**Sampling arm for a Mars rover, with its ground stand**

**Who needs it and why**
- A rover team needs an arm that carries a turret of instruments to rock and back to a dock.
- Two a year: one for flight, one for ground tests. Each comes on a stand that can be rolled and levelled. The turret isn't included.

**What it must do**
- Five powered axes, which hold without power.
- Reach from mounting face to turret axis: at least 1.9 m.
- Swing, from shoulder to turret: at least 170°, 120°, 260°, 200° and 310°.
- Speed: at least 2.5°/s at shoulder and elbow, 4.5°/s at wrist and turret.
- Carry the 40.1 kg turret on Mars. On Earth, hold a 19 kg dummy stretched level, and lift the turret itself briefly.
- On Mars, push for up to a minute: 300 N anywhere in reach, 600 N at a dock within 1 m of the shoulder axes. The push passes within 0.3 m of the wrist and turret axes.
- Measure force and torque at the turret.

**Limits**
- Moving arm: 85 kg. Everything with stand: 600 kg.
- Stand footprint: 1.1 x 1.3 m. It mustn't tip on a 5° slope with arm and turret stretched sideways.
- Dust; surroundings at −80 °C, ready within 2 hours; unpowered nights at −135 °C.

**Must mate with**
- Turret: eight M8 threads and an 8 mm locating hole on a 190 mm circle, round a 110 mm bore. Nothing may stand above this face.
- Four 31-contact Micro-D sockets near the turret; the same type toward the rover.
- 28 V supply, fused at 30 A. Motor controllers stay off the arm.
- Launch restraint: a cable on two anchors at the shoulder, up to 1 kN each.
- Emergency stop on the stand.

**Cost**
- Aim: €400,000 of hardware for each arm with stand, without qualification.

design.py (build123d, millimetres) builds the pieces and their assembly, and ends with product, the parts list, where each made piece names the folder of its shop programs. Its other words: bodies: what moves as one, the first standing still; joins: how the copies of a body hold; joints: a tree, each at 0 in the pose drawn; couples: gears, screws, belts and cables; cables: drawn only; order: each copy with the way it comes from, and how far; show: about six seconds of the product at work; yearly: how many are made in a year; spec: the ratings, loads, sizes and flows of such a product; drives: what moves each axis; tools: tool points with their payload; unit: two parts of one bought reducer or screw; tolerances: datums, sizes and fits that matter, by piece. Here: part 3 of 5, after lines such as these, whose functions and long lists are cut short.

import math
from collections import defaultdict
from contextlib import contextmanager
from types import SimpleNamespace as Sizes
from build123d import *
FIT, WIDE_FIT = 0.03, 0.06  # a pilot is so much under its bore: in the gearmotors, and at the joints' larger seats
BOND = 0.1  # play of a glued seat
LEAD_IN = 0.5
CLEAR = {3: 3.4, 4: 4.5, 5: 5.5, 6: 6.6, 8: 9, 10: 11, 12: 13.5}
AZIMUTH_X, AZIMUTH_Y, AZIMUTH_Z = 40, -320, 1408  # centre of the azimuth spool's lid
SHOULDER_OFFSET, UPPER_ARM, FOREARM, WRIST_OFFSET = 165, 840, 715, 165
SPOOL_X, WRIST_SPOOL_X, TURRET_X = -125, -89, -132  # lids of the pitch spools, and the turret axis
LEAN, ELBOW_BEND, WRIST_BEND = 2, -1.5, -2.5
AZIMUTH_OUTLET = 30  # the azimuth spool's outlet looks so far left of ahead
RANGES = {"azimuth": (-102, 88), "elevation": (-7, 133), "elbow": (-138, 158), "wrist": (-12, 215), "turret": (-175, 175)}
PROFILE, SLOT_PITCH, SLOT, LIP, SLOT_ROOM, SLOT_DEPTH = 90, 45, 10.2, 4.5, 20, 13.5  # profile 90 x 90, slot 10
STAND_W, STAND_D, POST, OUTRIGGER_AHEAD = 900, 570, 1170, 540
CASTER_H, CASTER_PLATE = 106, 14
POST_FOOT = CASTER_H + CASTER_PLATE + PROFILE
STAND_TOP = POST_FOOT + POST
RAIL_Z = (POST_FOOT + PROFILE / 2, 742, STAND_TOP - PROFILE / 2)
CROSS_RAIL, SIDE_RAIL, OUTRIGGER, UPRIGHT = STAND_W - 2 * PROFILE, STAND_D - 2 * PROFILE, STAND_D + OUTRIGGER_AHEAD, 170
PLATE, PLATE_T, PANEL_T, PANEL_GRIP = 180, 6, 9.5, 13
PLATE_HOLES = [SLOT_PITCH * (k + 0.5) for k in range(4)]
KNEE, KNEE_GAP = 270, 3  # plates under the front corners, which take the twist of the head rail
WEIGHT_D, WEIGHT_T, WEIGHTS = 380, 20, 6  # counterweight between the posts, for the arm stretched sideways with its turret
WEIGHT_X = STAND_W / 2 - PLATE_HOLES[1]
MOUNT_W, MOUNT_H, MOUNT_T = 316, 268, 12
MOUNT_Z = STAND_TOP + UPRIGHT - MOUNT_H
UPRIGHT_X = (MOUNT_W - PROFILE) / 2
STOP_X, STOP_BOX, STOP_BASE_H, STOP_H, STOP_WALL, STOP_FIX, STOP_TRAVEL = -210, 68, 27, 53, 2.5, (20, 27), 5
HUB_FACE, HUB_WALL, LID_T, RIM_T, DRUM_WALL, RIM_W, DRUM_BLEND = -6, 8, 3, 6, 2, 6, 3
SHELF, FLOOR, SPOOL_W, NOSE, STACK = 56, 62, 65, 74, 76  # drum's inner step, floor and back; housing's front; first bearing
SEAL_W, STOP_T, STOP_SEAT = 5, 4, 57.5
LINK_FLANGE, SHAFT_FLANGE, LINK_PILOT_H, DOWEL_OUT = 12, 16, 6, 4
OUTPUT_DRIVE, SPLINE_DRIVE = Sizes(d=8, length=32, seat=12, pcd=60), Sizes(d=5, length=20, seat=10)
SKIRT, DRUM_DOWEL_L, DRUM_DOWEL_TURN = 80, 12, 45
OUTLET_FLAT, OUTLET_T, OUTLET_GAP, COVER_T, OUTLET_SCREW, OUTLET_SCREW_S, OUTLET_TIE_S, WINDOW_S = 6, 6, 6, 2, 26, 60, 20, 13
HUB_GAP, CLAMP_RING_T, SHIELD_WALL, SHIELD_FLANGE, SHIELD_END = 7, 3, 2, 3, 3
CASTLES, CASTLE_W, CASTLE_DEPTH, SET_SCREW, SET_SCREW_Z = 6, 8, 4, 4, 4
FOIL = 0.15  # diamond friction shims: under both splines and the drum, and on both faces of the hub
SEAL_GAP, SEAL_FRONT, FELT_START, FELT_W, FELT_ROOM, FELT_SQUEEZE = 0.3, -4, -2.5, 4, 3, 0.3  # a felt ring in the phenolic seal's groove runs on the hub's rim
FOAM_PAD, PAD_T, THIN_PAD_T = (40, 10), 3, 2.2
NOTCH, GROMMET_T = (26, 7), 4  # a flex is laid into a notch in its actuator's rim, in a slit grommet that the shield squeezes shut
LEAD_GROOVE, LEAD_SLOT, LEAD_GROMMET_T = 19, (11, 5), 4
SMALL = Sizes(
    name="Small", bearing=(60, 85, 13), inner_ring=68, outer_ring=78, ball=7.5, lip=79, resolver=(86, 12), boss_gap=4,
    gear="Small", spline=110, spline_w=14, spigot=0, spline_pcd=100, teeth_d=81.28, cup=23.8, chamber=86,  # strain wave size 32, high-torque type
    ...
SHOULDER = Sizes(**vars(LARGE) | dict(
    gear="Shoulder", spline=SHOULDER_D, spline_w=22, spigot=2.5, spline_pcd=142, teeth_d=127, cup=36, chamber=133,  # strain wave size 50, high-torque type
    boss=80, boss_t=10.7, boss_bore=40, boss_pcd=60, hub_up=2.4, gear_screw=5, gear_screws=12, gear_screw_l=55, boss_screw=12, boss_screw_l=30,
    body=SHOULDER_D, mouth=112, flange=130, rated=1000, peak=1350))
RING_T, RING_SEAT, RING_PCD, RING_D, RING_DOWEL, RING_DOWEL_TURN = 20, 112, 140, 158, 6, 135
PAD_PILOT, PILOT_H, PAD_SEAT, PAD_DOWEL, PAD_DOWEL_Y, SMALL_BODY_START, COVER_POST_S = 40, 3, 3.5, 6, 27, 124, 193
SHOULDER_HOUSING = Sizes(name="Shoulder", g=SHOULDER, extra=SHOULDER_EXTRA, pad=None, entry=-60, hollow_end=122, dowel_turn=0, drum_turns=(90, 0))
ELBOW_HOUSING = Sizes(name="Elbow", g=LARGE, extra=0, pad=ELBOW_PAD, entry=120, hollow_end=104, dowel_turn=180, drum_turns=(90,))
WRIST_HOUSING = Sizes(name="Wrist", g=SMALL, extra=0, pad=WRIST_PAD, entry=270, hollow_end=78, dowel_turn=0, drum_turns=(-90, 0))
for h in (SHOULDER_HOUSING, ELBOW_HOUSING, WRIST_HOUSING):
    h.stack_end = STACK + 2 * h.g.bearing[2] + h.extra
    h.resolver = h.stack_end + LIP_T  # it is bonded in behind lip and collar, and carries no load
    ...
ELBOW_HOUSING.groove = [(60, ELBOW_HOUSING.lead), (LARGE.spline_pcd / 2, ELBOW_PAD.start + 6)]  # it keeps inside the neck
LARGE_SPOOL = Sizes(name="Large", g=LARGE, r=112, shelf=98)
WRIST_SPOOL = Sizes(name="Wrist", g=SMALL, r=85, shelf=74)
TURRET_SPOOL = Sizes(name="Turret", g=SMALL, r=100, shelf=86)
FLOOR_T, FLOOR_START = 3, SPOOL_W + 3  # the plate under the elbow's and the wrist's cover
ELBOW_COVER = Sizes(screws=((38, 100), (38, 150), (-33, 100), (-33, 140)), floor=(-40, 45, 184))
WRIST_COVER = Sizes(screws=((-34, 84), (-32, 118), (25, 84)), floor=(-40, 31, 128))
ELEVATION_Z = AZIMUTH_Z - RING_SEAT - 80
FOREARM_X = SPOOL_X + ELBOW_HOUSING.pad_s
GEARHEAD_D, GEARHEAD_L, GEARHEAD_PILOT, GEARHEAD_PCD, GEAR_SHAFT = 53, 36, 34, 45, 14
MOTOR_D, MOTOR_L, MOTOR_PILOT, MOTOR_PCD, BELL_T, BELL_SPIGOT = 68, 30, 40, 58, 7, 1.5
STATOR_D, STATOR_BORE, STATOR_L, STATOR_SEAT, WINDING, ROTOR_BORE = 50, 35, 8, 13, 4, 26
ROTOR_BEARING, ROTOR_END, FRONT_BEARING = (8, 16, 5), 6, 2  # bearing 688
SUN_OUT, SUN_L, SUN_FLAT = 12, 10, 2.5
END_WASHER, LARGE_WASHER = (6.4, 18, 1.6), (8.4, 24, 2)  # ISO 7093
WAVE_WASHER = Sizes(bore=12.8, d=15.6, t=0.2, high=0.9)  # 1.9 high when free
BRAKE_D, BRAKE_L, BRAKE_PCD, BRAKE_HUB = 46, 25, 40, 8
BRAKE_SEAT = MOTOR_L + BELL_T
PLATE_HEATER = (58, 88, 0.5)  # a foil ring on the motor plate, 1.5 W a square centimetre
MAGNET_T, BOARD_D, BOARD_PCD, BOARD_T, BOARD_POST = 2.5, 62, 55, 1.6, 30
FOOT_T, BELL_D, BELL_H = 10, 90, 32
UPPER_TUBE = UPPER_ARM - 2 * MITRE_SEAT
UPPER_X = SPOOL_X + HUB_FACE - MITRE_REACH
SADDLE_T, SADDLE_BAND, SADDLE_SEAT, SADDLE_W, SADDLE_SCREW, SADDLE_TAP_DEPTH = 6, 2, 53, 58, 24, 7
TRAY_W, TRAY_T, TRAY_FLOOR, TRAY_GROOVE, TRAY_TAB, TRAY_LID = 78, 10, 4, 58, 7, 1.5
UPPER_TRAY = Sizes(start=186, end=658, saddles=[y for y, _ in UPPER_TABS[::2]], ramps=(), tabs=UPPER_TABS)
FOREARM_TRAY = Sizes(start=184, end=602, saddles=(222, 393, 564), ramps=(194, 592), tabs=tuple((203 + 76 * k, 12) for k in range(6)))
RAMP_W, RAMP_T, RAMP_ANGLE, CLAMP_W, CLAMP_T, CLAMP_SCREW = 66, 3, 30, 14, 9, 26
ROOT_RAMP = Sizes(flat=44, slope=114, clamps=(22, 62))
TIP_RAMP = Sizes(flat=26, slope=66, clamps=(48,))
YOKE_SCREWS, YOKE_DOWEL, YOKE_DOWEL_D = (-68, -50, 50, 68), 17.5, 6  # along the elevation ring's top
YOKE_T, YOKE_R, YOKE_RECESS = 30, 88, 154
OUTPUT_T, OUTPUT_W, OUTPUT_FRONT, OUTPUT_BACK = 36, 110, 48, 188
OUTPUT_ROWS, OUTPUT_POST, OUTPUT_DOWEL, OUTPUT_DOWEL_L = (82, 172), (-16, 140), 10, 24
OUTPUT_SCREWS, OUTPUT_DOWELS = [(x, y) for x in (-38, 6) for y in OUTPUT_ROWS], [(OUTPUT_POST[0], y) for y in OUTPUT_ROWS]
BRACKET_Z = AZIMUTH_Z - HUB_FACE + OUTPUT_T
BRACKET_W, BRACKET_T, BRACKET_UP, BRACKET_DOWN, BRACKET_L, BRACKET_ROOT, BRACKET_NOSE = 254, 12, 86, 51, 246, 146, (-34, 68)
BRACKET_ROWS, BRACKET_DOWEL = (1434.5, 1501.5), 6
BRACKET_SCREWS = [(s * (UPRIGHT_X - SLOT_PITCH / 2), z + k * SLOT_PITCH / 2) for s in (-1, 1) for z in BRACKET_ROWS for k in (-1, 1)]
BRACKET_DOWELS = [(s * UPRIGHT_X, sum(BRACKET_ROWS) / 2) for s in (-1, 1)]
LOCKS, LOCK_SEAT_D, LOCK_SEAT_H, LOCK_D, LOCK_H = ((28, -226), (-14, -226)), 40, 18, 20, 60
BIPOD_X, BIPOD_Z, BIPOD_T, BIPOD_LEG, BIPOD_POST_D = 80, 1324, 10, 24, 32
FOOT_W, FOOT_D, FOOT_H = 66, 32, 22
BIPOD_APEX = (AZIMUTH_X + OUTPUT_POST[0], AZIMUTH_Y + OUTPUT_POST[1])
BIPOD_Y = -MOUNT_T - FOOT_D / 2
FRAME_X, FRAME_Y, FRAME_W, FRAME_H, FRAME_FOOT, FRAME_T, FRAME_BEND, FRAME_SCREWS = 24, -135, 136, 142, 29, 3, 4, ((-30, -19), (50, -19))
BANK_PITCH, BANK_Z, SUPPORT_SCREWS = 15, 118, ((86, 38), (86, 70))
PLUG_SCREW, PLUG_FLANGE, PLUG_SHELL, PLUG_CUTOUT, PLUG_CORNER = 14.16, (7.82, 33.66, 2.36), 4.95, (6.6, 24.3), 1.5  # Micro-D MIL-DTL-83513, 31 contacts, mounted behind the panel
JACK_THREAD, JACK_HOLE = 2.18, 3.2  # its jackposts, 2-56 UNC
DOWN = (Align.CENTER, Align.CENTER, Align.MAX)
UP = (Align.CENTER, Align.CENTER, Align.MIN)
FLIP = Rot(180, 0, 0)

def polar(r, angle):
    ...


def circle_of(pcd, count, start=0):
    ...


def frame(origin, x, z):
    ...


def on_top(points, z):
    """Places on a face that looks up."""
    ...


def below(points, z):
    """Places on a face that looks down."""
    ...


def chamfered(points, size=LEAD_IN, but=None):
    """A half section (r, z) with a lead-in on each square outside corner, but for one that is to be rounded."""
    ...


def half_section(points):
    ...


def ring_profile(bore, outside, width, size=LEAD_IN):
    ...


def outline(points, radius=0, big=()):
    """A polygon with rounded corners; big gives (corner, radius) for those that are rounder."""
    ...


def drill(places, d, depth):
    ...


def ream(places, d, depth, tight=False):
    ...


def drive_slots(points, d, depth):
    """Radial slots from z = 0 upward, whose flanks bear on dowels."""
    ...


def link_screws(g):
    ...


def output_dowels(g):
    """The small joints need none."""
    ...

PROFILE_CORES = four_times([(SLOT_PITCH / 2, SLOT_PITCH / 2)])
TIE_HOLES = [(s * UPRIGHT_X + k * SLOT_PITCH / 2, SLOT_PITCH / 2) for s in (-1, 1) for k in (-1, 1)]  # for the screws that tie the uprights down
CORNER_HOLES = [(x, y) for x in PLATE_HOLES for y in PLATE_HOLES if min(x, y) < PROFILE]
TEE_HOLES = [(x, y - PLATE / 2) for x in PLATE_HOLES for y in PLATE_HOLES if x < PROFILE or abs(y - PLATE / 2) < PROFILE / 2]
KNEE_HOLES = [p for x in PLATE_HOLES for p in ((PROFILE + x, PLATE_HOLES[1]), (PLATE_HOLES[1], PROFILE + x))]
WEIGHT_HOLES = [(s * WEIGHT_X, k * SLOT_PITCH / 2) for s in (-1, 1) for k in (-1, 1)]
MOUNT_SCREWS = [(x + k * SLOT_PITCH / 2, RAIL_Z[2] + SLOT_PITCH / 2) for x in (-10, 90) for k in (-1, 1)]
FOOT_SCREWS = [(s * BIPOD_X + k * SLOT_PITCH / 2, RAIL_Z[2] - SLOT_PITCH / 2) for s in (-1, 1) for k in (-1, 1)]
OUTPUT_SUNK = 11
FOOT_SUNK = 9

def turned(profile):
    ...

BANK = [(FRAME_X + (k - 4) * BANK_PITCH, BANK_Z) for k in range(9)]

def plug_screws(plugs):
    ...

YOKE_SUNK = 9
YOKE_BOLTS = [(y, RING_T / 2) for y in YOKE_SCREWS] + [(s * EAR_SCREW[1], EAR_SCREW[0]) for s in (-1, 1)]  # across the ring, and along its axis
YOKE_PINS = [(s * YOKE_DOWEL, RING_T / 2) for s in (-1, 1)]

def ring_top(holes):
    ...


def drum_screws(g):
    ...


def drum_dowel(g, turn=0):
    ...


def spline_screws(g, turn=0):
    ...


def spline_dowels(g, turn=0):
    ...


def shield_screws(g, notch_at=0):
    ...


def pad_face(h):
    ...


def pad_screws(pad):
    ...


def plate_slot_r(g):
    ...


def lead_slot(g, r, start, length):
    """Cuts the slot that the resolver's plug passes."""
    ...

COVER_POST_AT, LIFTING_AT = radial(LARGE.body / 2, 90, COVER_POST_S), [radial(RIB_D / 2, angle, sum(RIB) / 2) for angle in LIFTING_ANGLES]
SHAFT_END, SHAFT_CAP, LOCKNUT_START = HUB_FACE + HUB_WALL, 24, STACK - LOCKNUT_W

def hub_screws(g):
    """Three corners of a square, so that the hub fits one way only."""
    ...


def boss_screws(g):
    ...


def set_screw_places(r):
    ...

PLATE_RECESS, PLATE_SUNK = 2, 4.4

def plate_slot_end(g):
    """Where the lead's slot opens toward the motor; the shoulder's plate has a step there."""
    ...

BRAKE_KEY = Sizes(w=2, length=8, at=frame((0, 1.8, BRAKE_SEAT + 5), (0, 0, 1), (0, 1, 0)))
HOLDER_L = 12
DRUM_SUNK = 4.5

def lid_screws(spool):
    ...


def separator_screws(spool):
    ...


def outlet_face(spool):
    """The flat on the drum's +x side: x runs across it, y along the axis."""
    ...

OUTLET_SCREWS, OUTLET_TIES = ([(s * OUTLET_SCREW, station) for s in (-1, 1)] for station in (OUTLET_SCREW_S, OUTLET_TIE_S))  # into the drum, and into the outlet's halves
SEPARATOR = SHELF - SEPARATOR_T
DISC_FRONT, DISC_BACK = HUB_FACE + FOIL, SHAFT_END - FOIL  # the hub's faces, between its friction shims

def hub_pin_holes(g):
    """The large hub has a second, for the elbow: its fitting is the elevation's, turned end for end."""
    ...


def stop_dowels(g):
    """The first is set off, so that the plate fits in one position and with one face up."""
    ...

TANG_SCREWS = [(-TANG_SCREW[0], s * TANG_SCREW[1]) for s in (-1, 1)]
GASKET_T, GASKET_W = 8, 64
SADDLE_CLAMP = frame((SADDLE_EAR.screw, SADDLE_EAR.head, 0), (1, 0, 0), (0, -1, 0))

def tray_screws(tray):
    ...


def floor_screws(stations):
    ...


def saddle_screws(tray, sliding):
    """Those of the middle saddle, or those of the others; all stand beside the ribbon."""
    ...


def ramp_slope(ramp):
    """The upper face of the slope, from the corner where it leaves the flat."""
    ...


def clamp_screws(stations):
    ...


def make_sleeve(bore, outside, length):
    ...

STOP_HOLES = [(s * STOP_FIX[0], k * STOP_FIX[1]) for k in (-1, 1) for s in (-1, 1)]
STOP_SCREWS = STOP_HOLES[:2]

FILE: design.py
def make_stop_base():
    with BuildPart() as base:
        with BuildSketch():
            RectangleRounded(STOP_BOX, STOP_BOX, 5)
        extrude(amount=STOP_BASE_H)
        offset(amount=-STOP_WALL, openings=base.faces().sort_by(Axis.Z)[-1])
        drill(on_top(STOP_HOLES, STOP_WALL), CLEAR[4], STOP_WALL)
        with Locations(frame((0, STOP_BOX / 2, STOP_BASE_H / 2), (1, 0, 0), (0, 1, 0))):  # its M20 cable gland
            Cylinder(12, 16, align=UP)
        drill([frame((0, STOP_BOX / 2 + 16, STOP_BASE_H / 2), (1, 0, 0), (0, 1, 0))], 6, 16 + STOP_WALL)
    return base.part


def make_stop_lid():
    with BuildPart() as lid:
        with BuildSketch(Plane.XY.offset(STOP_BASE_H)):
            RectangleRounded(STOP_BOX, STOP_BOX, 5)
        extrude(amount=STOP_H - STOP_BASE_H)
        offset(amount=-STOP_WALL, openings=lid.faces().sort_by(Axis.Z)[0])
        chamfer(lid.faces().sort_by(Axis.Z)[-1].edges(), 2.5)
        drill([Pos(0, 0, STOP_H)], 22, STOP_WALL)
    return lid.part


def make_stop_collar():
    """With the contact block under the lid."""
    return turned([(0, 8), (14.5, 8), (14.5, STOP_H - STOP_WALL), (11, STOP_H - STOP_WALL), (11, STOP_H), (15, STOP_H), (15, STOP_H + 14), (9.05, STOP_H + 14), (9.05, STOP_H + 2), (0, STOP_H + 2)])


def make_stop_head():
    top = STOP_H + 46
    return turned([(0, STOP_H + 2 + STOP_TRAVEL), (9, STOP_H + 2 + STOP_TRAVEL), (9, STOP_H + 20), (16, STOP_H + 20), (17, top - 11), (20, top - 10), (20, top - 3), (16, top), (0, top)])


def make_connector():
    """Micro-D socket: the flange bears on z = 0, the shell goes down through the panel, the flex is potted in the block on top."""
    with BuildPart() as plug:
        with BuildSketch():
            RectangleRounded(*PLUG_FLANGE[:2], 1)
        extrude(amount=PLUG_FLANGE[2])
        Box(PLUG_FLANGE[0], PLUG_CUTOUT[1] - 1, 15, align=UP)
        with BuildSketch():  # keyed by its slanted ends
            add(outline([(-3.15, -12.05), (3.15, -10.9), (3.15, 10.9), (-3.15, 12.05)], 1.6))
        extrude(amount=-PLUG_SHELL)
        drill(on_top(plug_screws([(0, 0)]), PLUG_FLANGE[2]), JACK_THREAD, PLUG_FLANGE[2])
    return plug.part


JACK_HEAD, JACK_NECK, JACK_L = 1.7, 2.6, 6


def make_jackpost():
    """Its hexagon bears on the panel, its stud draws the socket's flange up, and the mating plug's screw goes into it."""
    with BuildPart() as post:
        with BuildSketch():
            RegularPolygon(2, 6, major_radius=False)
        extrude(amount=JACK_HEAD)
        Cylinder(JACK_HOLE / 2 - 0.05, JACK_NECK, align=DOWN)
        Cylinder(JACK_THREAD / 2, JACK_L, align=DOWN)
        drill([Pos(0, 0, JACK_HEAD)], JACK_THREAD, 3.5)
    return post.part


def make_bearing_ring(g, outer):
    """The row of balls is drawn as one ring on the inner race."""
    bore, outside, width = g.bearing
    with BuildPart() as ring:
        with BuildSketch(Plane.XZ):
            add(outline(ring_profile(*((g.outer_ring, outside) if outer else (bore, g.inner_ring)), width, min(0.6, width / 16))))
            with Locations(((g.inner_ring + g.outer_ring) / 4, width / 2)):
                Circle(g.ball / 2 + 0.04 * outer, mode=Mode.SUBTRACT if outer else Mode.ADD)
        revolve(axis=Axis.Z)
    return ring.part


def make_rotor_bearing_ring(outer):
    bore, outside, width = ROTOR_BEARING
    return turned(ring_profile(*((11, outside) if outer else (bore, 10.6)), width, 0.2))


def make_resolver_ring(g, outer):
    bore, (outside, width) = g.bearing[0], g.resolver
    gap = (bore + outside) / 2
    return turned(ring_profile(*((gap + 0.5, outside) if outer else (bore, gap - 0.5)), width))


def make_lip_seal(g):
    r = g.inner_ring / 2
    rim = r + SEAL_W + 0.12  # rim and lip are drawn into what they press on
    return turned([(r + 0.4, 0), (rim - 0.5, 0), (rim, 0.5), (rim, SEAL_W), (rim - 1, SEAL_W), (rim - 1, 1.5), (r + 1.4, 1.5), (r + 1.4, SEAL_W), (r + 0.4, SEAL_W), (r - 0.15, SEAL_W - 1), (r + 0.4, 2.5)])

def make_circular_spline(g):
    """The fine teeth are drawn as a smooth face. It is ordered with the slots for the resolver's plug and the dowels."""
    teeth = 1.002 * g.teeth_d
    with BuildPart() as ring:
        with Locations((0, 0, g.spigot)):
            add(turned(ring_profile(teeth, g.spline, g.spline_w - 2 * g.spigot, 0.8)))
        if g.spigot:
            revolve(half_section(ring_profile(teeth, g.chamber - FIT, g.spline_w)), Axis.Z)
        drill(on_top(spline_screws(g), g.spline_w), CLEAR[g.gear_screw], g.spline_w)
        drive_slots(spline_dowels(g), SPLINE_DRIVE.d, g.spline_w)
        lead_slot(g, g.spline_pcd / 2, 0, g.spline_w)
    return ring.part


def make_flexspline(g):
    r, t, low, boss = 0.4965 * g.teeth_d, 0.012 * g.teeth_d, -g.cup, g.boss / 2
    with BuildPart() as cup:
        revolve(half_section([(g.boss_bore / 2, low + LEAD_IN), (g.boss_bore / 2 + LEAD_IN, low), (boss, low), (boss, low + t / 2), (r - 4 * t, low + t / 2), (r - t / 2, low + 4 * t), (r - t / 2, -t), (r, 0), (r, g.spline_w),
                              (r - 1.5 * t, g.spline_w), (r - 1.5 * t, low + 4.5 * t), (r - 4.5 * t, low + 1.5 * t), (boss, low + 1.5 * t), (boss, low + g.boss_t), (g.boss_bore / 2, low + g.boss_t)]), Axis.Z)
        drill(below(boss_screws(g), low), CLEAR[g.boss_screw], g.boss_t)
    return cup.part


def make_friction_shim(bore, outside, *holes, pins=(), pin_d=None):
    """holes: (points, screw). pins: the places of two dowels, on which it hangs by a hole and a slot."""
    with BuildPart() as foil:
        revolve(half_section([(bore / 2, 0), (outside / 2, 0), (outside / 2, FOIL), (bore / 2, FOIL)]), Axis.Z)
        for points, screw in holes:
            drill(on_top(points, FOIL), CLEAR[screw], FOIL)
        if pins:
            ream(on_top(pins[:1], FOIL), pin_d, FOIL)
            drive_slots(pins[1:], pin_d, FOIL)
    return foil.part


def make_boss_friction_shim(g):
    return make_friction_shim(g.boss_bore + 1, g.boss, (boss_screws(g), g.boss_screw))


def make_spline_friction_shim(g):
    with BuildPart() as foil:
        add(make_friction_shim(g.chamber + 1, g.spline - 1, (spline_screws(g), g.gear_screw), pins=spline_dowels(g), pin_d=SPLINE_DRIVE.d))
        lead_slot(g, g.spline_pcd / 2, 0, FOIL)
    return foil.part


def hub_shim(g):
    return g.pilot + 0.5, g.bearing[0] - 2.5


def make_hub_friction_shim(g):
    return make_friction_shim(*hub_shim(g), (link_screws(g), g.link_screw), (hub_pin_holes(g), g.dowel), (hub_screws(g), 4), pins=output_dowels(g), pin_d=OUTPUT_DRIVE.d)


def drum_shim(g):
    return g.bearing[1] + 1, g.neck - 1


def make_drum_friction_shim(g):
    return make_friction_shim(*drum_shim(g), (drum_screws(g), 4), ([drum_dowel(g)], g.drum_dowel))


WAVE_KEY = Sizes(w=5, length=16, floor=4)


def make_wave_generator(g):
    r, race, top = 0.475 * g.teeth_d, 0.41 * g.teeth_d, g.spline_w - 0.3
    with BuildPart() as plug:
        revolve(half_section([(GEAR_SHAFT / 2, 0), (r, 0), (r, top), (race + 2, top), (race + 2, top - 4), (race - 2, top - 4), (race - 2, top), (15.7, top), (15.7, g.spline_w + g.hub_up), (GEAR_SHAFT / 2, g.spline_w + g.hub_up)]), Axis.Z)
        Box(WAVE_KEY.w, GEAR_SHAFT / 2 + 2.3, g.spline_w + g.hub_up, align=(Align.CENTER, Align.MIN, Align.MIN), mode=Mode.SUBTRACT)
    return plug.part


def make_gearhead_case():
    """With the ring gear; the planets inside aren't drawn."""
    r, pilot = GEARHEAD_D / 2, GEARHEAD_PILOT / 2 - 0.01
    with BuildPart() as case:
        revolve(half_section(chamfered([(9.03, -4), (pilot, -4), (pilot, 0), (r, 0), (r, GEARHEAD_L - 9), (MOTOR_D / 2, GEARHEAD_L - 9), (MOTOR_D / 2, GEARHEAD_L), (MOTOR_PILOT / 2, GEARHEAD_L), (MOTOR_PILOT / 2, GEARHEAD_L - 2.5),
                                        (7, GEARHEAD_L - 2.5), (7, GEARHEAD_L - 4), (22, GEARHEAD_L - 4), (22, 12), (9.03, 12)], 0.4)), Axis.Z)
        drill(below(circle_of(GEARHEAD_PCD, 4, 45), 0), 4, 10.5)
        drill(on_top(circle_of(MOTOR_PCD, 3), GEARHEAD_L), 4, 9)
    return case.part


def gear_shaft_end(g):
    return 0.4 - HUB_GAP - g.hub_up - g.spline_w


def wave_key_place(g):
    return frame((0, WAVE_KEY.floor, (gear_shaft_end(g) - HUB_GAP) / 2), (0, 0, 1), (0, 1, 0))


def make_gearhead_carrier(g):
    end = gear_shaft_end(g)
    with BuildPart() as carrier:
        revolve(half_section([(0, end), (GEAR_SHAFT / 2, end), (GEAR_SHAFT / 2, -HUB_GAP), (9, -HUB_GAP), (9, 12.1), (21.5, 12.1), (21.5, GEARHEAD_L - 4.1), (5.6, GEARHEAD_L - 4.1), (5.6, GEARHEAD_L - 12.5), (0, GEARHEAD_L - 12.5)]), Axis.Z)
        drill([Pos(0, 0, end) * FLIP], 6, 13)
        with BuildSketch(Plane(wave_key_place(g))):
            SlotOverall(WAVE_KEY.length, WAVE_KEY.w)
        extrude(amount=WAVE_KEY.w, mode=Mode.SUBTRACT)
    return carrier.part


def make_sun_pinion():
    """Its teeth are drawn as a smooth face; its bore has a flat."""
    with BuildPart() as pinion:
        with BuildSketch():
            Circle(5.5)
            Circle(ROTOR_END / 2, mode=Mode.SUBTRACT)
            with Locations((0, SUN_FLAT)):
                Rectangle(ROTOR_END, 1, align=(Align.CENTER, Align.MIN))
        extrude(amount=SUN_L)
    return pinion.part


def make_wave_washer():
    """At its working height."""
    wave = (WAVE_WASHER.high - WAVE_WASHER.t) / 2
    rims = [Edge.make_spline([(*polar(d / 2, a), wave + polar(wave, 3 * a)[0]) for a in range(0, 360, 10)], periodic=True) for d in (WAVE_WASHER.bore, WAVE_WASHER.d)]
    with BuildPart() as washer:
        extrude(Face.make_surface_from_curves(*rims), amount=WAVE_WASHER.t, dir=(0, 0, 1))
    return washer.part


def make_foam_pad(thickness):
    """At its free thickness: the ribbon squeezes it by about a third."""
    with BuildPart() as pad:
        Box(*FOAM_PAD, thickness, align=UP)
    return pad.part


COILS, COIL_R, COIL_SIDE = 18, 21, (4, 3.4)


def make_stator():
    with BuildPart() as stack:
        revolve(half_section(ring_profile(STATOR_BORE, STATOR_D, STATOR_L, 0.3)), Axis.Z)
        with PolarLocations(COIL_R, COILS):  # the slots and their mouths
            Box(*COIL_SIDE, STATOR_L, align=UP, mode=Mode.SUBTRACT)
            Box(COIL_SIDE[0], 1.2, STATOR_L, align=(Align.MAX, Align.CENTER, Align.MIN), mode=Mode.SUBTRACT)
    return stack.part


def make_winding():
    inner, outer = STATOR_BORE / 2 + 1.3, STATOR_D / 2 - 1.6
    with BuildPart() as winding:
        revolve(half_section([(inner, 0), (outer, 0), (outer, 1 - WINDING), (outer - 1, -WINDING), (inner + 1, -WINDING), (inner, 1 - WINDING)]), Axis.Z)
        with Locations((0, 0, -1)):
            with PolarLocations(COIL_R, COILS):  # between the end turns
                Box(outer - inner + 2, 0.8, WINDING, align=DOWN, mode=Mode.SUBTRACT)
        mirror(about=Plane.XY.offset(STATOR_L / 2))
        with PolarLocations(COIL_R, COILS):
            Box(*COIL_SIDE, STATOR_L, align=UP)
    return winding.part


def make_hall_board():
    with BuildPart() as board:
        revolve(half_section([(STATOR_BORE / 2 + 0.4, 0), (23, 0), (23, 1.2), (STATOR_BORE / 2 + 0.4, 1.2)]), Axis.Z, 180)
    return board.part


def make_rotor():
    r = STATOR_BORE / 2 - 0.6
    with BuildPart() as rotor:
        revolve(half_section(ring_profile(ROTOR_BORE, 2 * r, STATOR_L + 4, 0.3)), Axis.Z)
        with PolarLocations(r, 20):  # between the magnets
            Box(4.2, 0.5, STATOR_L + 4, align=UP, mode=Mode.SUBTRACT)
    return rotor.part


def make_brake_body():
    """Coil body with its armature plate, and the three sleeves that it stands on."""
    with BuildPart() as body:
        revolve(half_section([(5.75, 4.05), (BRAKE_D / 2 - 0.5, 4.05), (BRAKE_D / 2 - 0.5, 6.6), (BRAKE_D / 2, 6.6), (BRAKE_D / 2, BRAKE_L), (14, BRAKE_L), (14, BRAKE_L - 0.8), (5.75, BRAKE_L - 0.8)]), Axis.Z)
        with Locations(*circle_of(BRAKE_PCD, 3)):
            Cylinder(2.4, 5, align=UP)
        drill(on_top(circle_of(BRAKE_PCD, 3), BRAKE_L), 3.2, BRAKE_L)
    return body.part


def make_brake_disc():
    with BuildPart() as disc:
        revolve(half_section([(ROTOR_END / 2, 0), (16.5, 0), (16.5, 4), (5.25, 4), (5.25, BRAKE_HUB), (ROTOR_END / 2, BRAKE_HUB)]), Axis.Z)
        Box(BRAKE_KEY.w, ROTOR_END / 2 + 1, BRAKE_HUB, align=(Align.CENTER, Align.MIN, Align.MIN), mode=Mode.SUBTRACT)
    return disc.part


def make_magnet():
    return turned([(0, 0), (ROTOR_END / 2, 0), (ROTOR_END / 2, MAGNET_T), (0, MAGNET_T)])


def make_heater():
    return make_sleeve(GEARHEAD_D + BOND, GEARHEAD_D + 1, 18)


def make_plate_heater():
    return make_sleeve(*PLATE_HEATER)


def make_strain_gauge():
    with BuildPart() as gauge:
        Box(9, 6, 0.4, align=UP)
    return gauge.part


# ================================================================ where everything sits
X, Y, Z = Vector(1, 0, 0), Vector(0, 1, 0), Vector(0, 0, 1)
UPPER = Pos(0, AZIMUTH_Y - SHOULDER_OFFSET, ELEVATION_Z) * Rot(LEAN, 0, 0)
FORE = UPPER * Pos(0, 0, UPPER_ARM) * Rot(ELBOW_BEND, 0, 0)
WRIST = FORE * Pos(0, 0, FOREARM) * Rot(WRIST_BEND, 0, 0)
AZIMUTH = frame((AZIMUTH_X, AZIMUTH_Y, AZIMUTH_Z), X, -Z)
TURRET = WRIST * frame((TURRET_X, WRIST_HOUSING.pad_s, -WRIST_OFFSET), X, -Y)
TOOL = TURRET * Pos(0, 0, HUB_FACE) * Rot(0, 180, 0)
BRACKET = Pos(0, -MOUNT_T, BRACKET_Z)
OUTPUT_BRACKET = Pos(AZIMUTH_X, AZIMUTH_Y, AZIMUTH_Z - HUB_FACE)
BANK_FRAME = Pos(0, FRAME_Y, BRACKET_Z + BRACKET_UP)
BANK_FACE = BANK_FRAME * frame((0, -FRAME_T, 0), X, -Y)
STOP_STATION = Pos(STOP_X, SLOT_PITCH / 2 + STOP_FIX[1], STAND_TOP)
UPPER_TRAY.at = UPPER * frame((UPPER_X, SADDLE_SEAT, 0), -X, Y)
FOREARM_TRAY.at = FORE * frame((FOREARM_X, -SADDLE_SEAT, 0), X, -Y)
ROOT_RAMP.at = FOREARM_TRAY.at * Pos(0, FOREARM_TRAY.ramps[0]) * Rot(0, 0, 180)
TIP_RAMP.at = FOREARM_TRAY.at * Pos(0, FOREARM_TRAY.ramps[1])


def point(place, x=0, y=0, z=0):
    return (place * Pos(x, y, z)).position


def heading(place, x=0, y=0, z=1):
    return (point(place, x, y, z) - place.position).normalized()


def lay_joint(name, housing, spool, parent, child, output_moves, case, drum_turn, hub):
    """case and hub place the housing and the output, with z along the axis toward the motor."""
    drum, sign = case * Rot(0, 0, drum_turn), 1 if output_moves else -1
    outlet = point(hub.inverse() * drum, 1)
    outlet = math.degrees(math.atan2(outlet.Y, outlet.X))
    return Sizes(name=name, title=name.capitalize(), housing=housing, spool=spool, parent=parent, child=child, sign=sign, case=case, drum=drum, hub=hub, axis=heading(case), outlet=outlet,
                 fixed=parent if output_moves else child, output=child if output_moves else parent, wave=f"{name} wave", rotor=f"{name} rotor",
                 pack=case * Rot(0, 0, housing.entry), pin_path=sorted(outlet + 180 - sign * q for q in RANGES[name]))


JOINTS = {j.name: j for j in (
    lay_joint("azimuth", SHOULDER_HOUSING, LARGE_SPOOL, "frame", "shoulder", False, AZIMUTH * Rot(0, 0, AZIMUTH_OUTLET), 90, AZIMUTH),
    lay_joint("elevation", SHOULDER_HOUSING, LARGE_SPOOL, "shoulder", "upper arm", True, Pos(UPPER.position) * frame((SPOOL_X, 0, 0), Z, X), 0, UPPER * frame((SPOOL_X, 0, 0), -Z, X)),
    lay_joint("elbow", ELBOW_HOUSING, LARGE_SPOOL, "upper arm", "forearm", False, FORE * frame((SPOOL_X, 0, 0), Z, X), 90, UPPER * frame((SPOOL_X, 0, UPPER_ARM), -Z, X)),
    lay_joint("wrist", WRIST_HOUSING, WRIST_SPOOL, "forearm", "wrist", True, FORE * frame((WRIST_SPOOL_X, 0, FOREARM), -Z, X), -90, WRIST * frame((WRIST_SPOOL_X, 0, 0), -Z, X)),
    lay_joint("turret", WRIST_HOUSING, TURRET_SPOOL, "wrist", "turret", True, TURRET * Rot(0, 0, 90), 0, TURRET))}

# ================================================================ assembly, in its order
PLACES, BODIES, JOINS, STEPS, FASTENERS = defaultdict(list), defaultdict(list), [], [[]], {}
SCREW_STANDARDS = {"Socket": "ISO4762", "Button": "ISO7380", "Countersunk": "ISO10642", "Set": "ISO4026"}  # the socket screws are of A286, 1,100 MPa, and all are set with thread locker


def listed(vector, digits=3):
    return [round(v, digits) for v in vector]


def place(piece, body, *places):
    """Sets copies of a piece on a body, and gives their names."""
    names = [f"{piece}-{len(PLACES[piece]) + k + 1}" for k in range(len(places))]
    PLACES[piece] += places
    BODIES[body] += names
    return names


def step(names, way=None, travel=40):
    """way is the side that they come from, or a list of straight moves from their place outward."""
    if isinstance(way, list):
        STEPS[-1].append({"put": names, "path": [listed(move) for move in way]})
    else:
        STEPS[-1].append({"put": names} | ({"from": listed(way, 6), "travel": travel} if way else {}))
    return names


def put(piece, body, at, way=None, travel=40):
    return step(place(piece, body, at), way, travel)[0]


def put_all(piece, body, places, travel, base=Pos(), sideways=None):
    """Copies that each come in along their own z axis, after a move from the side if there is one."""
    ways = defaultdict(list)
    for at in places:
        ways[tuple(listed(heading(base * at), 6))] += place(piece, body, base * at)
    return [name for way, names in ways.items() for name in step(names, [Vector(way) * travel, sideways] if sideways else Vector(way), travel)]


def screws(kind, d, length, body, base, places, sideways=None):
    piece = f"{kind} screw M{d}x{length}"
    FASTENERS[piece] = {"bought": f"{SCREW_STANDARDS[kind]} M{d}x{length}", "finish": "stainless steel"}
    return put_all(piece, body, places, length + 15, base, sideways)


def dowels(d, length, body, base, places, *tight_in):
    piece = f"Dowel {d}x{length}"
    FASTENERS[piece] = {"bought": f"hardened dowel pin {d} m6 x {length}, steel, ISO 8734", "material": "hardened steel, 60 HRC", "finish": "steel", "grams": round(0.0061 * d * d * length, 1)}
    join("press", put_all(piece, body, places, length + 15, base), *tight_in)


def diamond_pin(d, length, body, at, tight_in):
    """It gives along its x axis, which points to the pilot or to the round dowel that it works with."""
    piece = f"Diamond pin {d}x{length}"
    FASTENERS[piece] = {"bought": f"hardened diamond locating pin {d} x {length}, shoulderless, shank m6, head g6, steel", "material": "hardened steel, 60 HRC", "finish": "steel", "grams": round(0.005 * d * d * length, 1)}
    join("press", put_all(piece, body, [at], length + 15), tight_in)


def pin_pair(d, length, body, base, places, tight_in):
    dowels(d, length, body, base, places[:1], tight_in)
    diamond_pin(d, length, body, base * places[1], tight_in)


def on_radius(r, angle, z):
    """A place that looks down, with x along the radius."""
    return Rot(0, 0, angle) * Pos(r, 0, z) * FLIP


def join(kind, names, *others):
    JOINS.extend([name, other, kind] for name in names for other in others)


@contextmanager
def group(name, way=None, travel=60):
    """What is put inside is built aside, and then goes on as one."""
    STEPS.append([])
    yield
    steps = STEPS.pop()
    STEPS[-1].append({"group": name, "steps": steps})
    step([f"@{name}"], way, travel)


# ---------------------------------------------------------------- stand
NUT_BARS, GUSSETS = [], defaultdict(list)


def nut_bar(piece, on_face, along, out):
    NUT_BARS.append((piece, frame(Vector(on_face) - out * LIP, along, out)))


def lay_gusset(face, piece, origin, through, branch, out):
    """Its long side lies on the member that runs through. On top of the stand both rails end at the post."""
    origin, tee = Vector(origin), piece == "Tee plate"
    middle = origin if tee else origin + through * PROFILE
    for offset in PLATE_HOLES[:2]:
        if face == "top":
            nut_bar("Short nut bar", origin + through * 1.5 * PROFILE + branch * offset, through, out)
        else:
            nut_bar("Long nut bar", middle + branch * offset, through, out)
        nut_bar("Short nut bar", origin + branch * 1.5 * PROFILE + through * (offset - tee * PROFILE / 2), branch, out)
    GUSSETS[face].append((piece, frame(origin, branch if tee or branch.cross(through).dot(out) > 0 else through, out)))


def lay_out_stand():
    for side in (-1, 1):
        edge = side * STAND_W / 2
        for y, inward, face in ((0, Y, "front"), (STAND_D, -Y, "back")):
            lay_gusset(face, "Corner plate", (edge, y, POST_FOOT), Z, X * -side, -inward)
            lay_gusset(face, "Tee plate", (edge, y, RAIL_Z[1]), Z, X * -side, -inward)
            lay_gusset(face, "Corner plate", (edge, y, STAND_TOP), -Z, X * -side, -inward)
            lay_gusset(side, "Corner plate", (edge, y, POST_FOOT - PROFILE), inward, Z, X * side)
            lay_gusset(side, "Tee plate", (edge, y, RAIL_Z[1]), Z, inward, X * side)
            lay_gusset(side, "Corner plate", (edge, y, STAND_TOP), -Z, inward, X * side)
            lay_gusset("top", "Corner plate", (edge, y, STAND_TOP), inward, X * -side, Z)
        for caster in caster_places(side):
            for x, _ in circle_of(SLOT_PITCH, 2):
                nut_bar("Short nut bar", point(caster, x, 0, POST_FOOT - PROFILE), Y, -Z)
        for hole, along in ((((PROFILE + KNEE) / 2, PLATE_HOLES[1]), (1, 0, 0)), ((PLATE_HOLES[1], (PROFILE + KNEE) / 2), (0, 1, 0))):
            nut_bar("Long nut bar", point(knee_place(side), *hole), heading(knee_place(side), *along), -Z)
        nut_bar("Short nut bar", (side * WEIGHT_X, STAND_D / 2, POST_FOOT), Y, Z)
    for holes, along in ((BRACKET_SCREWS, Z), (MOUNT_SCREWS + FOOT_SCREWS, X)):
        for (x0, z0), (x1, z1) in zip(holes[::2], holes[1::2]):
            nut_bar("Short nut bar", ((x0 + x1) / 2, 0, (z0 + z1) / 2), along, -Y)
    for hole in STOP_SCREWS:
        nut_bar("Slot nut", point(STOP_STATION, *hole), X, Z)


def knee_place(side):
    return frame((side * STAND_W / 2, 0, STAND_TOP - PROFILE), -X if side > 0 else Y, -Z)


def caster_places(side):
    return [Pos(side * (STAND_W - PROFILE) / 2, y, 0) for y in (PROFILE / 2 - OUTRIGGER_AHEAD, STAND_D - PROFILE / 2)]


def put_profile(piece, length, at, way=None):
    """With the nut bars slid into its slots."""
    with group(f"{piece.lower()} {len(PLACES[piece]) + 1}", way, PROFILE + 10):
        name, bars = put(piece, "frame", at), []
        for bar, where in NUT_BARS:
            p = (at.inverse() * where).position
            if max(abs(p.X), abs(p.Y)) < PROFILE / 2 and abs(p.Z) < length / 2:
                bars += place(bar, "frame", where)
        if bars:
            step(bars, heading(at), length)
    return name


def put_gussets(face):
    for piece, at in GUSSETS[face]:
        holes = TEE_HOLES if piece == "Tee plate" else CORNER_HOLES
        in_post = [hole for hole in holes if face == "top" and max(hole) < PROFILE]
        put(piece, "frame", at, heading(at))
        screws("Button", 8, 16, "frame", at, on_top([hole for hole in holes if hole not in in_post], PLATE_T))
        screws("Button", 8, 20, "frame", at, on_top(in_post, PLATE_T))


def build_side_frame(side):
    x = side * (STAND_W - PROFILE) / 2
    at = frame((x, STAND_D - OUTRIGGER / 2, POST_FOOT - PROFILE / 2), X, Y)
    outrigger = put_profile("Outrigger", OUTRIGGER, at)
    for y in (PROFILE / 2, STAND_D - PROFILE / 2):
        put_profile("Post", POST, Pos(x, y, POST_FOOT + POST / 2), Z)
    for z in RAIL_Z[1:]:
        put_profile("Side rail", SIDE_RAIL, frame((x, STAND_D / 2, z), X, Y), X * side)
    put_gussets(side)
    join("press", put_all("End cap", "frame", [Pos(0, 0, OUTRIGGER / 2), Pos(0, 0, -OUTRIGGER / 2) * FLIP], 30, at), outrigger)
    for caster in caster_places(side):
        put("Caster plate", "frame", caster * Pos(0, 0, CASTER_H), -Z)
        screws("Button", 8, 16, "frame", caster, below(PROFILE_CORES, CASTER_H + CASTER_PLATE - PLATE_T))
        step([name for part in ("body", "thumbwheel", "foot") for name in place(f"Caster {part}", "frame", caster)], -Z)


def build_stand():
    lay_out_stand()
    build_side_frame(-1)
    for level, z in enumerate(RAIL_Z):
        put_profile("Cross rail", CROSS_RAIL, frame((0, STAND_D - PROFILE / 2, z), Y, X), Y)
        if level:
            put(("Lower panel", "Upper panel")[level - 1], "frame", frame((0, PLATE_HOLES[0], RAIL_Z[level - 1] + PROFILE / 2 - SLOT_DEPTH), X, -Y), Z, POST)
        put_profile("Head rail" if level == 2 else "Cross rail", CROSS_RAIL, frame((0, PROFILE / 2, z), Y, X), Z)
    with group("right side frame", X, 100):
        build_side_frame(1)
    for face in ("front", "back", "top"):
        put_gussets(face)
    weight = Pos(0, STAND_D / 2, POST_FOOT)
    for k in range(WEIGHTS):
        put("Counterweight", "frame", weight * Pos(0, 0, k * WEIGHT_T), [Z * PLATE, X * STAND_W])
    screws("Socket", 8, WEIGHTS * WEIGHT_T + 10, "frame", weight, on_top(WEIGHT_HOLES, WEIGHTS * WEIGHT_T))
    for side in (-1, 1):
        put("Knee plate", "frame", knee_place(side), [-Z * PLATE, X * -side * PLATE, Y * STAND_D])
        screws("Button", 8, 16, "frame", knee_place(side), on_top(KNEE_HOLES, PLATE_T), Y * STAND_D - (Z + X * side) * PLATE)
        at = Pos(side * UPRIGHT_X, PROFILE / 2, STAND_TOP + UPRIGHT / 2)
        upright = put_profile("Upright", UPRIGHT, at, Z)
        join("press", [put("End cap", "frame", at * Pos(0, 0, UPRIGHT / 2), Z)], upright)
    put_all("Large washer", "frame", below(TIE_HOLES, STAND_TOP - PROFILE), 20, Pos(0, PROFILE / 2))
    screws("Socket", 8, 110, "frame", Pos(0, PROFILE / 2), below(TIE_HOLES, STAND_TOP - PROFILE - LARGE_WASHER[2]))
    put("Stop station base", "frame", STOP_STATION, Z)
    screws("Button", 4, 12, "frame", STOP_STATION, on_top(STOP_SCREWS, STOP_WALL))
    step(place("Stop station lid", "frame", STOP_STATION) + place("Stop contact block", "frame", STOP_STATION) + place("Stop button", "stop button", STOP_STATION), Z, 60)


def build_mount():
    front = frame((0, 0, 0), X, -Y)
    with group("mounting plate", -Y):
        plate = put("Mounting plate", "frame", front * Pos(0, MOUNT_Z))
        dowels(BRACKET_DOWEL, 16, "frame", front, on_top(BRACKET_DOWELS, MOUNT_T - 8), plate)
    screws("Button", 8, 25, "frame", front, on_top(MOUNT_SCREWS, MOUNT_T))
    put("Shoulder bracket", "frame", BRACKET, -Y)
    screws("Socket", 8, 35, "frame", front, on_top(BRACKET_SCREWS, MOUNT_T + BRACKET_T))
    with group("output bracket", -Z):
        bracket = put("Output bracket", "frame", OUTPUT_BRACKET)
        pin_pair(OUTPUT_DOWEL, OUTPUT_DOWEL_L, "frame", OUTPUT_BRACKET, [at * Rot(0, 0, 90) for at in on_top(OUTPUT_DOWELS, OUTPUT_T - OUTPUT_DOWEL_L / 2)], bracket)
    screws("Socket", 10, 45, "frame", OUTPUT_BRACKET, below(OUTPUT_SCREWS, OUTPUT_SUNK))
    put_all("Bipod foot", "frame", on_top([(s * BIPOD_X, FOOT_SCREWS[0][1]) for s in (-1, 1)], MOUNT_T), 40, front)
    screws("Socket", 8, 45, "frame", front, on_top(FOOT_SCREWS, MOUNT_T + FOOT_D - FOOT_SUNK))
    put("Bipod", "frame", Pos(0, BIPOD_Y, BIPOD_Z), -Y, 200)
    put("Bipod post", "frame", Pos(*BIPOD_APEX, BIPOD_Z + BIPOD_T), -X, 150)
    screws("Socket", 10, 110, "frame", Pos(), below([BIPOD_APEX], BIPOD_Z))
    screws("Socket", 8, 25, "frame", Pos(), on_top([(s * BIPOD_X, BIPOD_Y) for s in (-1, 1)], BIPOD_Z + BIPOD_T))
    for seat, at in zip(("Outer lock seat", "Inner lock seat"), on_top(LOCKS, BRACKET_UP)):
        put(seat, "frame", BRACKET * at, Z)
        put("Lock post", "frame", BRACKET * at * Pos(0, 0, LOCK_SEAT_H), Z)
    screws("Socket", 8, 90, "frame", BRACKET, on_top(LOCKS, BRACKET_UP + LOCK_SEAT_H + LOCK_H))
    with group("connector bank", Z):
        put("Connector frame", "frame", BANK_FRAME)
        put("Flex support", "frame", BANK_FACE, -Y)
        screws("Button", 3, 6, "frame", BANK_FACE, on_top(SUPPORT_SCREWS, FRAME_T))
        put_connectors("frame", BANK_FACE, BANK, FRAME_T)
    screws("Socket", 5, 12, "frame", BANK_FRAME, on_top(FRAME_SCREWS, FRAME_T))


def put_connectors(body, face, plugs, panel):
    put_all("Connector", body, on_top(plugs, 0), 30, face)
    put_all("Jackpost", body, below(plug_screws(plugs), -panel), 20, face)


# ---------------------------------------------------------------- joints
def put_rings(j, piece, inner_body, at, way, travel):
    """The two rings of a bearing or resolver."""
    return step(place(f"{piece} inner ring", inner_body, at) + place(f"{piece} outer ring", j.fixed, at), way, travel)


def motor_place(j):
    return j.pack * Pos(0, 0, j.housing.gearhead + GEARHEAD_L)


def build_gearhead(j):
    h, g, size = j.housing, j.housing.g, j.housing.g.name
    back, plate, wave = (j.pack * Pos(0, 0, s) for s in (h.gearhead, h.plate, h.gears))
    case, j.carrier = step(place(f"{size} gearhead case", j.fixed, back) + place(f"{size} gearhead carrier", j.wave, back))
    join("glue", [put("Heater", j.fixed, back * Pos(0, 0, 5), -j.axis, 70)], case)
    put_all("Wave key", j.wave, [wave_key_place(g)], 40, back)
    with group(f"{j.name} motor plate", -j.axis, 70):
        j.plate = put(f"{g.gear} motor plate", j.fixed, plate)
        join("glue", [put("Plate heater", j.fixed, back, j.axis)], j.plate)
    screws("Socket", 4, g.plate_screw_l, j.fixed, plate, below(circle_of(GEARHEAD_PCD, 4, 45), PLATE_RECESS + PLATE_SUNK))
    j.generator = put(f"{g.gear} wave generator", j.wave, wave, -j.axis)
    put_all("End washer", j.wave, [FLIP], 20, wave)
    screws("Socket", 6, 12, j.wave, wave, below([(0, 0)], -END_WASHER[2]))


def build_gearmotor(j):
    at, size = motor_place(j), j.housing.g.name
    housing = put("Motor housing", j.fixed, at)
    front, front_outer = put_rings(j, "Rotor bearing", j.rotor, at * Pos(0, 0, FRONT_BEARING), j.axis, 40)
    j.stator, *_ = step(place("Stator", j.fixed, at * Pos(0, 0, STATOR_SEAT)) + place("Winding", j.fixed, at * Pos(0, 0, STATOR_SEAT))
                        + place("Hall board", j.fixed, at * Pos(0, 0, STATOR_SEAT + STATOR_L + WINDING)), j.axis)
    join("glue", [j.stator, front_outer], housing)
    with group(f"{j.name} rotor shaft", j.axis):
        shaft = put("Rotor shaft", j.rotor, at)
        j.magnets = put("Rotor", j.rotor, at * Pos(0, 0, STATOR_SEAT - 2), j.axis, 70)
        join("glue", [j.magnets], shaft)
        put_all("Brake key", j.rotor, [BRAKE_KEY.at], 20, at)
    back, _ = put_rings(j, "Rotor bearing", j.rotor, at * Pos(0, 0, MOTOR_L - BELL_SPIGOT), j.axis, 50)
    put("Wave washer", j.fixed, at * Pos(0, 0, MOTOR_L - BELL_SPIGOT + ROTOR_BEARING[2]), j.axis, 50)
    put("End bell", j.fixed, at * Pos(0, 0, MOTOR_L), j.axis, 50)
    j.sun = put(f"{size} sun pinion", j.rotor, at * Pos(0, 0, -SUN_OUT), -j.axis)
    join("glue", [front, back, j.sun], shaft)
    with group(f"{j.name} gearhead", -j.axis):
        build_gearhead(j)
    screws("Socket", 4, 45, j.fixed, at, on_top(circle_of(MOTOR_PCD, 3), BRAKE_SEAT))
    brake, top = at * Pos(0, 0, BRAKE_SEAT), BRAKE_SEAT + BRAKE_L
    step(place("Brake disc", j.rotor, brake) + place("Brake body", j.fixed, brake), j.axis)
    screws("Socket", 3, 30, j.fixed, at, on_top(circle_of(BRAKE_PCD, 3), top))
    holder = put("Magnet holder", j.rotor, at * Pos(0, 0, top + MAGNET_T - HOLDER_L), j.axis)
    join("glue", [shaft, put("Encoder magnet", j.rotor, at * Pos(0, 0, top), j.axis)], holder)
    put_all("Board standoff", j.fixed, on_top(circle_of(BOARD_PCD, 3, 60), BRAKE_SEAT), 40, at)
    put("Encoder board", j.fixed, brake * Pos(0, 0, BOARD_POST), j.axis)
    screws("Socket", 3, 8, j.fixed, brake, on_top(circle_of(BOARD_PCD, 3, 60), BOARD_POST + BOARD_T))

def build_actuator(j):
    h, g, size = j.housing, j.housing.g, j.housing.g.name
    j.shell = put(f"{h.name} housing", j.fixed, j.case)
    if g is SHOULDER:
        dowels(SPLINE_DRIVE.d, SPLINE_DRIVE.length, j.fixed, j.pack, on_top(spline_dowels(g), h.seat - SPLINE_DRIVE.seat), j.shell)
    with group(f"{j.name} output", -j.axis, h.boss):
        j.shaft = put(f"{h.name} shaft", j.output, j.hub)
        if g is not SMALL:
            dowels(OUTPUT_DRIVE.d, OUTPUT_DRIVE.length, j.output, j.hub, below(output_dowels(g), SHAFT_END + OUTPUT_DRIVE.seat), j.shaft)
        put_rings(j, f"{size} bearing", j.output, j.hub * Pos(0, 0, h.stack_end - g.bearing[2]), -j.axis, h.boss)
        for piece, body in (("Inner spacer", j.output), ("Outer spacer", j.fixed)) * bool(h.extra):
            put(piece, body, j.hub * Pos(0, 0, STACK + g.bearing[2]), -j.axis, h.boss)
        put_rings(j, f"{size} bearing", j.output, j.hub * Pos(0, 0, STACK), -j.axis, h.boss)
        nut = j.hub * Pos(0, 0, LOCKNUT_START)
        join("glue", [put(f"{size} locknut", j.output, nut, -j.axis, h.boss)], j.shaft)
        screws("Set", SET_SCREW, g.set_screw_l, j.output, nut, set_screw_places(g.bearing[0] / 2 - 1 + g.set_screw_l))
    for ring, seat in zip(put_rings(j, f"{size} resolver", j.output, j.hub * Pos(0, 0, h.resolver), j.axis, 120), (j.shaft, j.shell)):
        join("glue", [ring], seat)
    put(f"{g.gear} boss friction shim", j.output, j.hub * Pos(0, 0, h.boss), j.axis, 100)
    j.flexspline = put(f"{g.gear} flexspline", j.output, j.hub * Pos(0, 0, h.gears), j.axis, 100)
    clamp = j.hub * Pos(0, 0, h.boss + FOIL + g.boss_t)
    put(f"{g.gear} clamp ring", j.output, clamp, j.axis, 100)
    screws("Socket", g.boss_screw, g.boss_screw_l, j.output, clamp, on_top(boss_screws(g), CLAMP_RING_T))
    put(f"{g.gear} spline friction shim", j.fixed, j.pack * Pos(0, 0, h.seat), j.axis, 70)
    put(f"{g.gear} circular spline", j.fixed, j.pack * Pos(0, 0, h.gears), j.axis, 70)
    with group(f"{j.name} gearmotor", j.axis, 80):
        build_gearmotor(j)
    screws("Socket", g.gear_screw, g.gear_screw_l, j.fixed, j.pack, on_top(spline_screws(g), h.gearhead if h.pad else h.end))
    slot = j.pack * Rot(0, 0, g.lead) * Pos(plate_slot_r(g), 0, h.plate + plate_slot_end(g) - LEAD_GROMMET_T) * Rot(0, 0, 90)
    join("press", [put("Lead grommet", j.fixed, slot, j.axis, 30)], j.plate)
    if h.pad:
        dowels(PAD_DOWEL, 16, j.fixed, j.case * pad_face(h), on_top([(0, PAD_DOWEL_Y)], -8), j.shell)
    else:
        diamond_pin(RING_DOWEL, 16, j.fixed, j.case * on_radius(RING_PCD / 2, RING_DOWEL_TURN, RING_SEAT + 8), j.shell)


def close_actuator(j):
    """Once its flex is plugged in."""
    h, g = j.housing, j.housing.g
    join("glue", [put("Flex grommet", j.fixed, j.pack * frame((g.mouth / 2 + 0.2, 0, h.end - NOTCH[1] / 2), Y, X), j.axis, 20)], j.shell if h.pad else j.plate)
    put(f"{g.gear} motor shield", j.fixed, j.pack * Pos(0, 0, h.end), j.axis, g.cap_l)
    screws("Socket", 3, 8, j.fixed, j.pack, on_top(shield_screws(g), h.end + SHIELD_FLANGE))


def build_spool(j):
    g, spool = j.housing.g, j.spool
    put(f"{g.name} outer shim", j.fixed, j.hub * Pos(0, 0, NOSE), -j.axis, 100)
    diamond_pin(g.drum_dowel, DRUM_DOWEL_L, j.fixed, j.drum * on_radius(g.drum_pcd / 2, DRUM_DOWEL_TURN, NOSE + FOIL - DOWEL_OUT + DRUM_DOWEL_L), j.shell)
    put(f"{g.name} drum friction shim", j.fixed, j.drum * Pos(0, 0, NOSE), -j.axis, 100)
    with group(f"{j.name} drum", -j.axis, 100):
        drum = put(f"{spool.name} spool drum", j.fixed, j.drum)
        join("press", [put(f"{g.name} lip seal", j.fixed, j.drum * Pos(0, 0, NOSE - SEAL_W), j.axis)], drum)
        dowels(g.stop_pin, g.stop_pin_l, j.fixed, j.drum, on_top([(-g.stop_r, 0)], STOP_SEAT), drum)
    screws("Socket", 4, 16, j.fixed, j.drum, below(drum_screws(g), FLOOR + DRUM_SUNK))
    diamond_pin(g.dowel, g.dowel_l, j.output, j.hub * on_radius(g.dowel_r, j.housing.dowel_turn, HUB_FACE - DOWEL_OUT + g.dowel_l), j.shaft)
    put(f"{g.name} hub friction shim", j.output, j.hub * Pos(0, 0, DISC_BACK), -j.axis, 30)
    with group(f"{j.name} hub", -j.axis, 100):
        hub = put(f"{g.name} spool hub", j.output, j.hub)
        put(f"{spool.name} separator", j.fixed, j.drum * Pos(0, 0, SEPARATOR), j.axis)
        plate = put(f"{j.title} stop plate", j.output, j.hub * Pos(0, 0, STOP_SEAT), j.axis)
        join("press", put_all(f"{g.name} spring pin", j.output, on_top(stop_dowels(g), STOP_SEAT + STOP_T - 4 * g.stop_dowel), 30, j.hub), hub, plate)
    screws("Countersunk", 4, 16, j.output, j.hub, below(hub_screws(g), DISC_FRONT))
    if g is SHOULDER:  # these hubs carry no stow tang: screws blank its threads, and keep dust out of the spool
        screws("Button", 5, 6, j.output, j.hub, below(TANG_SCREWS, DISC_FRONT))
    screws("Countersunk", 3, 8, j.fixed, j.drum, below(separator_screws(spool), SEPARATOR))
    put(f"{g.name} hub friction shim", j.output, j.hub * Pos(0, 0, HUB_FACE), -j.axis, 30)
    # here the ribbon is threaded and wound
    join("press", [put("Slot plug", j.output, j.hub * Pos(0, g.flex_r, DISC_FRONT), -j.axis, 20)], hub)
    with group(f"{j.name} lid", -j.axis):
        lid = put(f"{spool.name} spool lid", j.fixed, j.drum)
        with group(f"{j.name} seal", j.axis, 40):
            seal = put(f"{g.name} spool seal", j.fixed, j.drum)
            join("glue", [put(f"{g.name} felt ring", j.fixed, j.drum * Pos(0, 0, FELT_START), -j.axis, 20)], seal)
        join("glue", [seal], lid)
    screws("Button", 3, 8, j.fixed, j.drum, below(lid_screws(spool), 0))


def put_pads(body, holder, places, piece="Foam pad"):
    """Foam pads that grip the ribbon; they stick on their holder."""
    join("glue", put_all(piece, body, places, 2), holder)


def cover_outlet(j):
    face, out, high = j.drum * outlet_face(j.spool), heading(j.drum, 1, 0, 0), OUTLET_T + OUTLET_GAP
    pad = "Thin foam pad" if j.name == "azimuth" else "Foam pad"  # there the ribbon still has all eight flexes
    halves = [put("Cable outlet", j.fixed, at, heading(at, 1, 0, 0)) for at in (face, face * Pos(0, 0, OUTLET_T) * Rot(0, 180, 0))]
    put_pads(j.fixed, halves[0], [face * Pos(0, OUTLET_SCREW_S, OUTLET_T)], pad)
    put_all("Outlet spacer", j.fixed, on_top(OUTLET_SCREWS + OUTLET_TIES, OUTLET_T), 20, face)
    put("Outlet gasket", j.fixed, face * Pos(0, 0, OUTLET_T + (OUTLET_GAP - GASKET_T) / 2), out)
    if j.name == "elbow":
        put_all("Cover post", j.fixed, [COVER_POST_AT], 20, j.case)
    cover = {"elbow": ELBOW_COVER, "wrist": WRIST_COVER}.get(j.name)
    if cover:
        put(f"{j.title} cover floor", j.fixed, face * Pos(0, 0, OUTLET_T - FLOOR_T), out)
        put_all("Outlet spacer", j.fixed, on_top(cover.screws, OUTLET_T), 20, face)
    with group(f"{j.name} cover", out):  # over the ribbon
        put_pads(j.fixed, put(f"{j.title if cover else 'Outlet'} cover", j.fixed, face * Pos(0, 0, high)), [face * Pos(0, OUTLET_SCREW_S, high) * FLIP], pad)
    screws("Button", 3, 12, j.fixed, face, on_top([*OUTLET_TIES, *(cover.screws if cover else ())], high + COVER_T))
    screws("Button", 3, 20, j.fixed, face, on_top(OUTLET_SCREWS, high + COVER_T))
    if j.name == "elbow":
        screws("Button", 4, 8, j.fixed, face, on_top([(0, COVER_POST_S)], high + COVER_T))


def screw_to_output(j):
    g = j.housing.g
    screws("Socket", g.link_screw, g.link_screw_l, j.output, j.hub, below(link_screws(g), HUB_FACE - LINK_FLANGE))


def screw_to_pad(j):
    pad, face = j.housing.pad, j.case * pad_face(j.housing)
    for side in (-1, 1):
        screws("Socket", pad.screw, 20, j.fixed, face, on_top([(x, y) for x, y in pad_screws(pad) if y * side > 0], FOOT_T), heading(face, 0, side, 0) * 80 if j.name != "turret" else None)


def put_joint(j, way):
    with group(f"{j.name} joint", way):
        build_actuator(j)
        build_spool(j)


# ---------------------------------------------------------------- links
def build_shoulder():
    azimuth, elevation = JOINTS["azimuth"], JOINTS["elevation"]
    yoke, ring = Pos(AZIMUTH_X, AZIMUTH_Y, AZIMUTH_Z - RING_SEAT), elevation.case * Pos(0, 0, RING_SEAT - RING_T)
    build_actuator(azimuth)
    put("Azimuth yoke", "shoulder", yoke, Z, 130)
    screws("Socket", 6, 30, "shoulder", azimuth.case, below(circle_of(RING_PCD, 12), RING_SEAT - RING_T))
    with group("elevation actuator", -Z):
        build_actuator(elevation)
        name = put("Elevation ring", "shoulder", ring, -X, 130)
        screws("Socket", 6, 30, "shoulder", elevation.case, below(circle_of(RING_PCD, 12), RING_SEAT - RING_T))
        pin_pair(YOKE_DOWEL_D, 16, "shoulder", ring, [at * Pos(0, 0, -8) for at in ring_top(YOKE_PINS)], name)
    screws("Socket", 8, 35, "shoulder", ring, [at * Pos(0, 0, YOKE_T - YOKE_SUNK) for at in ring_top(YOKE_BOLTS)])
    for j in (azimuth, elevation):
        build_spool(j)
        cover_outlet(j)


def build_link(body, tube_piece, tube_at, tray, fittings):
    """fittings: (piece, place, the way it comes from, rivet places)."""
    tube = put(tube_piece, body, tube_at)
    for y in tray.saddles:
        saddle = tray.at * frame((0, y, -SADDLE_SEAT), -X, Y)
        join("glue", [put("Tray saddle", body, saddle, heading(tube_at), UPPER_TUBE)], tube)
        screws("Socket", 3, 12, body, saddle, [SADDLE_CLAMP])
    for piece, at, way, rivets in fittings:
        join("glue", [put(piece, body, at, way, 80)], tube)
        put_all("Blind rivet", body, rivets, 25, at)


def tray_grips(tray):
    """The flex is gripped at both ends of a tray: here, under the lid, or else under the clamps of its ramps."""
    return [] if tray.ramps else [(0, tray.start + FOAM_PAD[1]), (0, tray.end - FOAM_PAD[1])]


def clamp_places(ramp):
    return [ramp.at * ramp_slope(ramp) * Pos(0, y) for y in ramp.clamps]


def put_tray(body, title, tray, ramps=()):
    out = heading(tray.at)
    with group(f"{body} tray", out):
        put_pads(body, put(f"{title} tray", body, tray.at), [tray.at * at for at in on_top(tray_grips(tray), TRAY_FLOOR)])
        for piece, ramp in ramps:
            put_pads(body, put(piece, body, ramp.at, -out), clamp_places(ramp))
            screws("Button", 3, 6, body, ramp.at, below(floor_screws([0]), -RAMP_T))
    screws("Countersunk", 3, 10, body, tray.at, on_top(saddle_screws(tray, False), TRAY_FLOOR))
    put_all("Slide screw", body, on_top(saddle_screws(tray, True), 0), 25, tray.at)


def close_tray(body, title, tray, ramps=()):
    """Once the ribbon lies in it."""
    for ramp in ramps:
        for at in clamp_places(ramp):
            with group(f"flex clamp {len(PLACES['Flex clamp']) + 1}", heading(at), 30):
                put_pads(body, put("Flex clamp", body, at), [at * Pos(0, 0, TRAY_T - TRAY_FLOOR) * FLIP])
        screws("Button", 3, 12, body, ramp.at * ramp_slope(ramp), on_top(clamp_screws(ramp.clamps), CLAMP_T))
    with group(f"{body} lid", heading(tray.at)):
        put_pads(body, put(f"{title} lid", body, tray.at * Pos(0, 0, TRAY_T)), [tray.at * at for at in below(tray_grips(tray), TRAY_T)])
    screws("Button", 3, 8, body, tray.at, on_top(tray_screws(tray), TRAY_T + TRAY_LID))
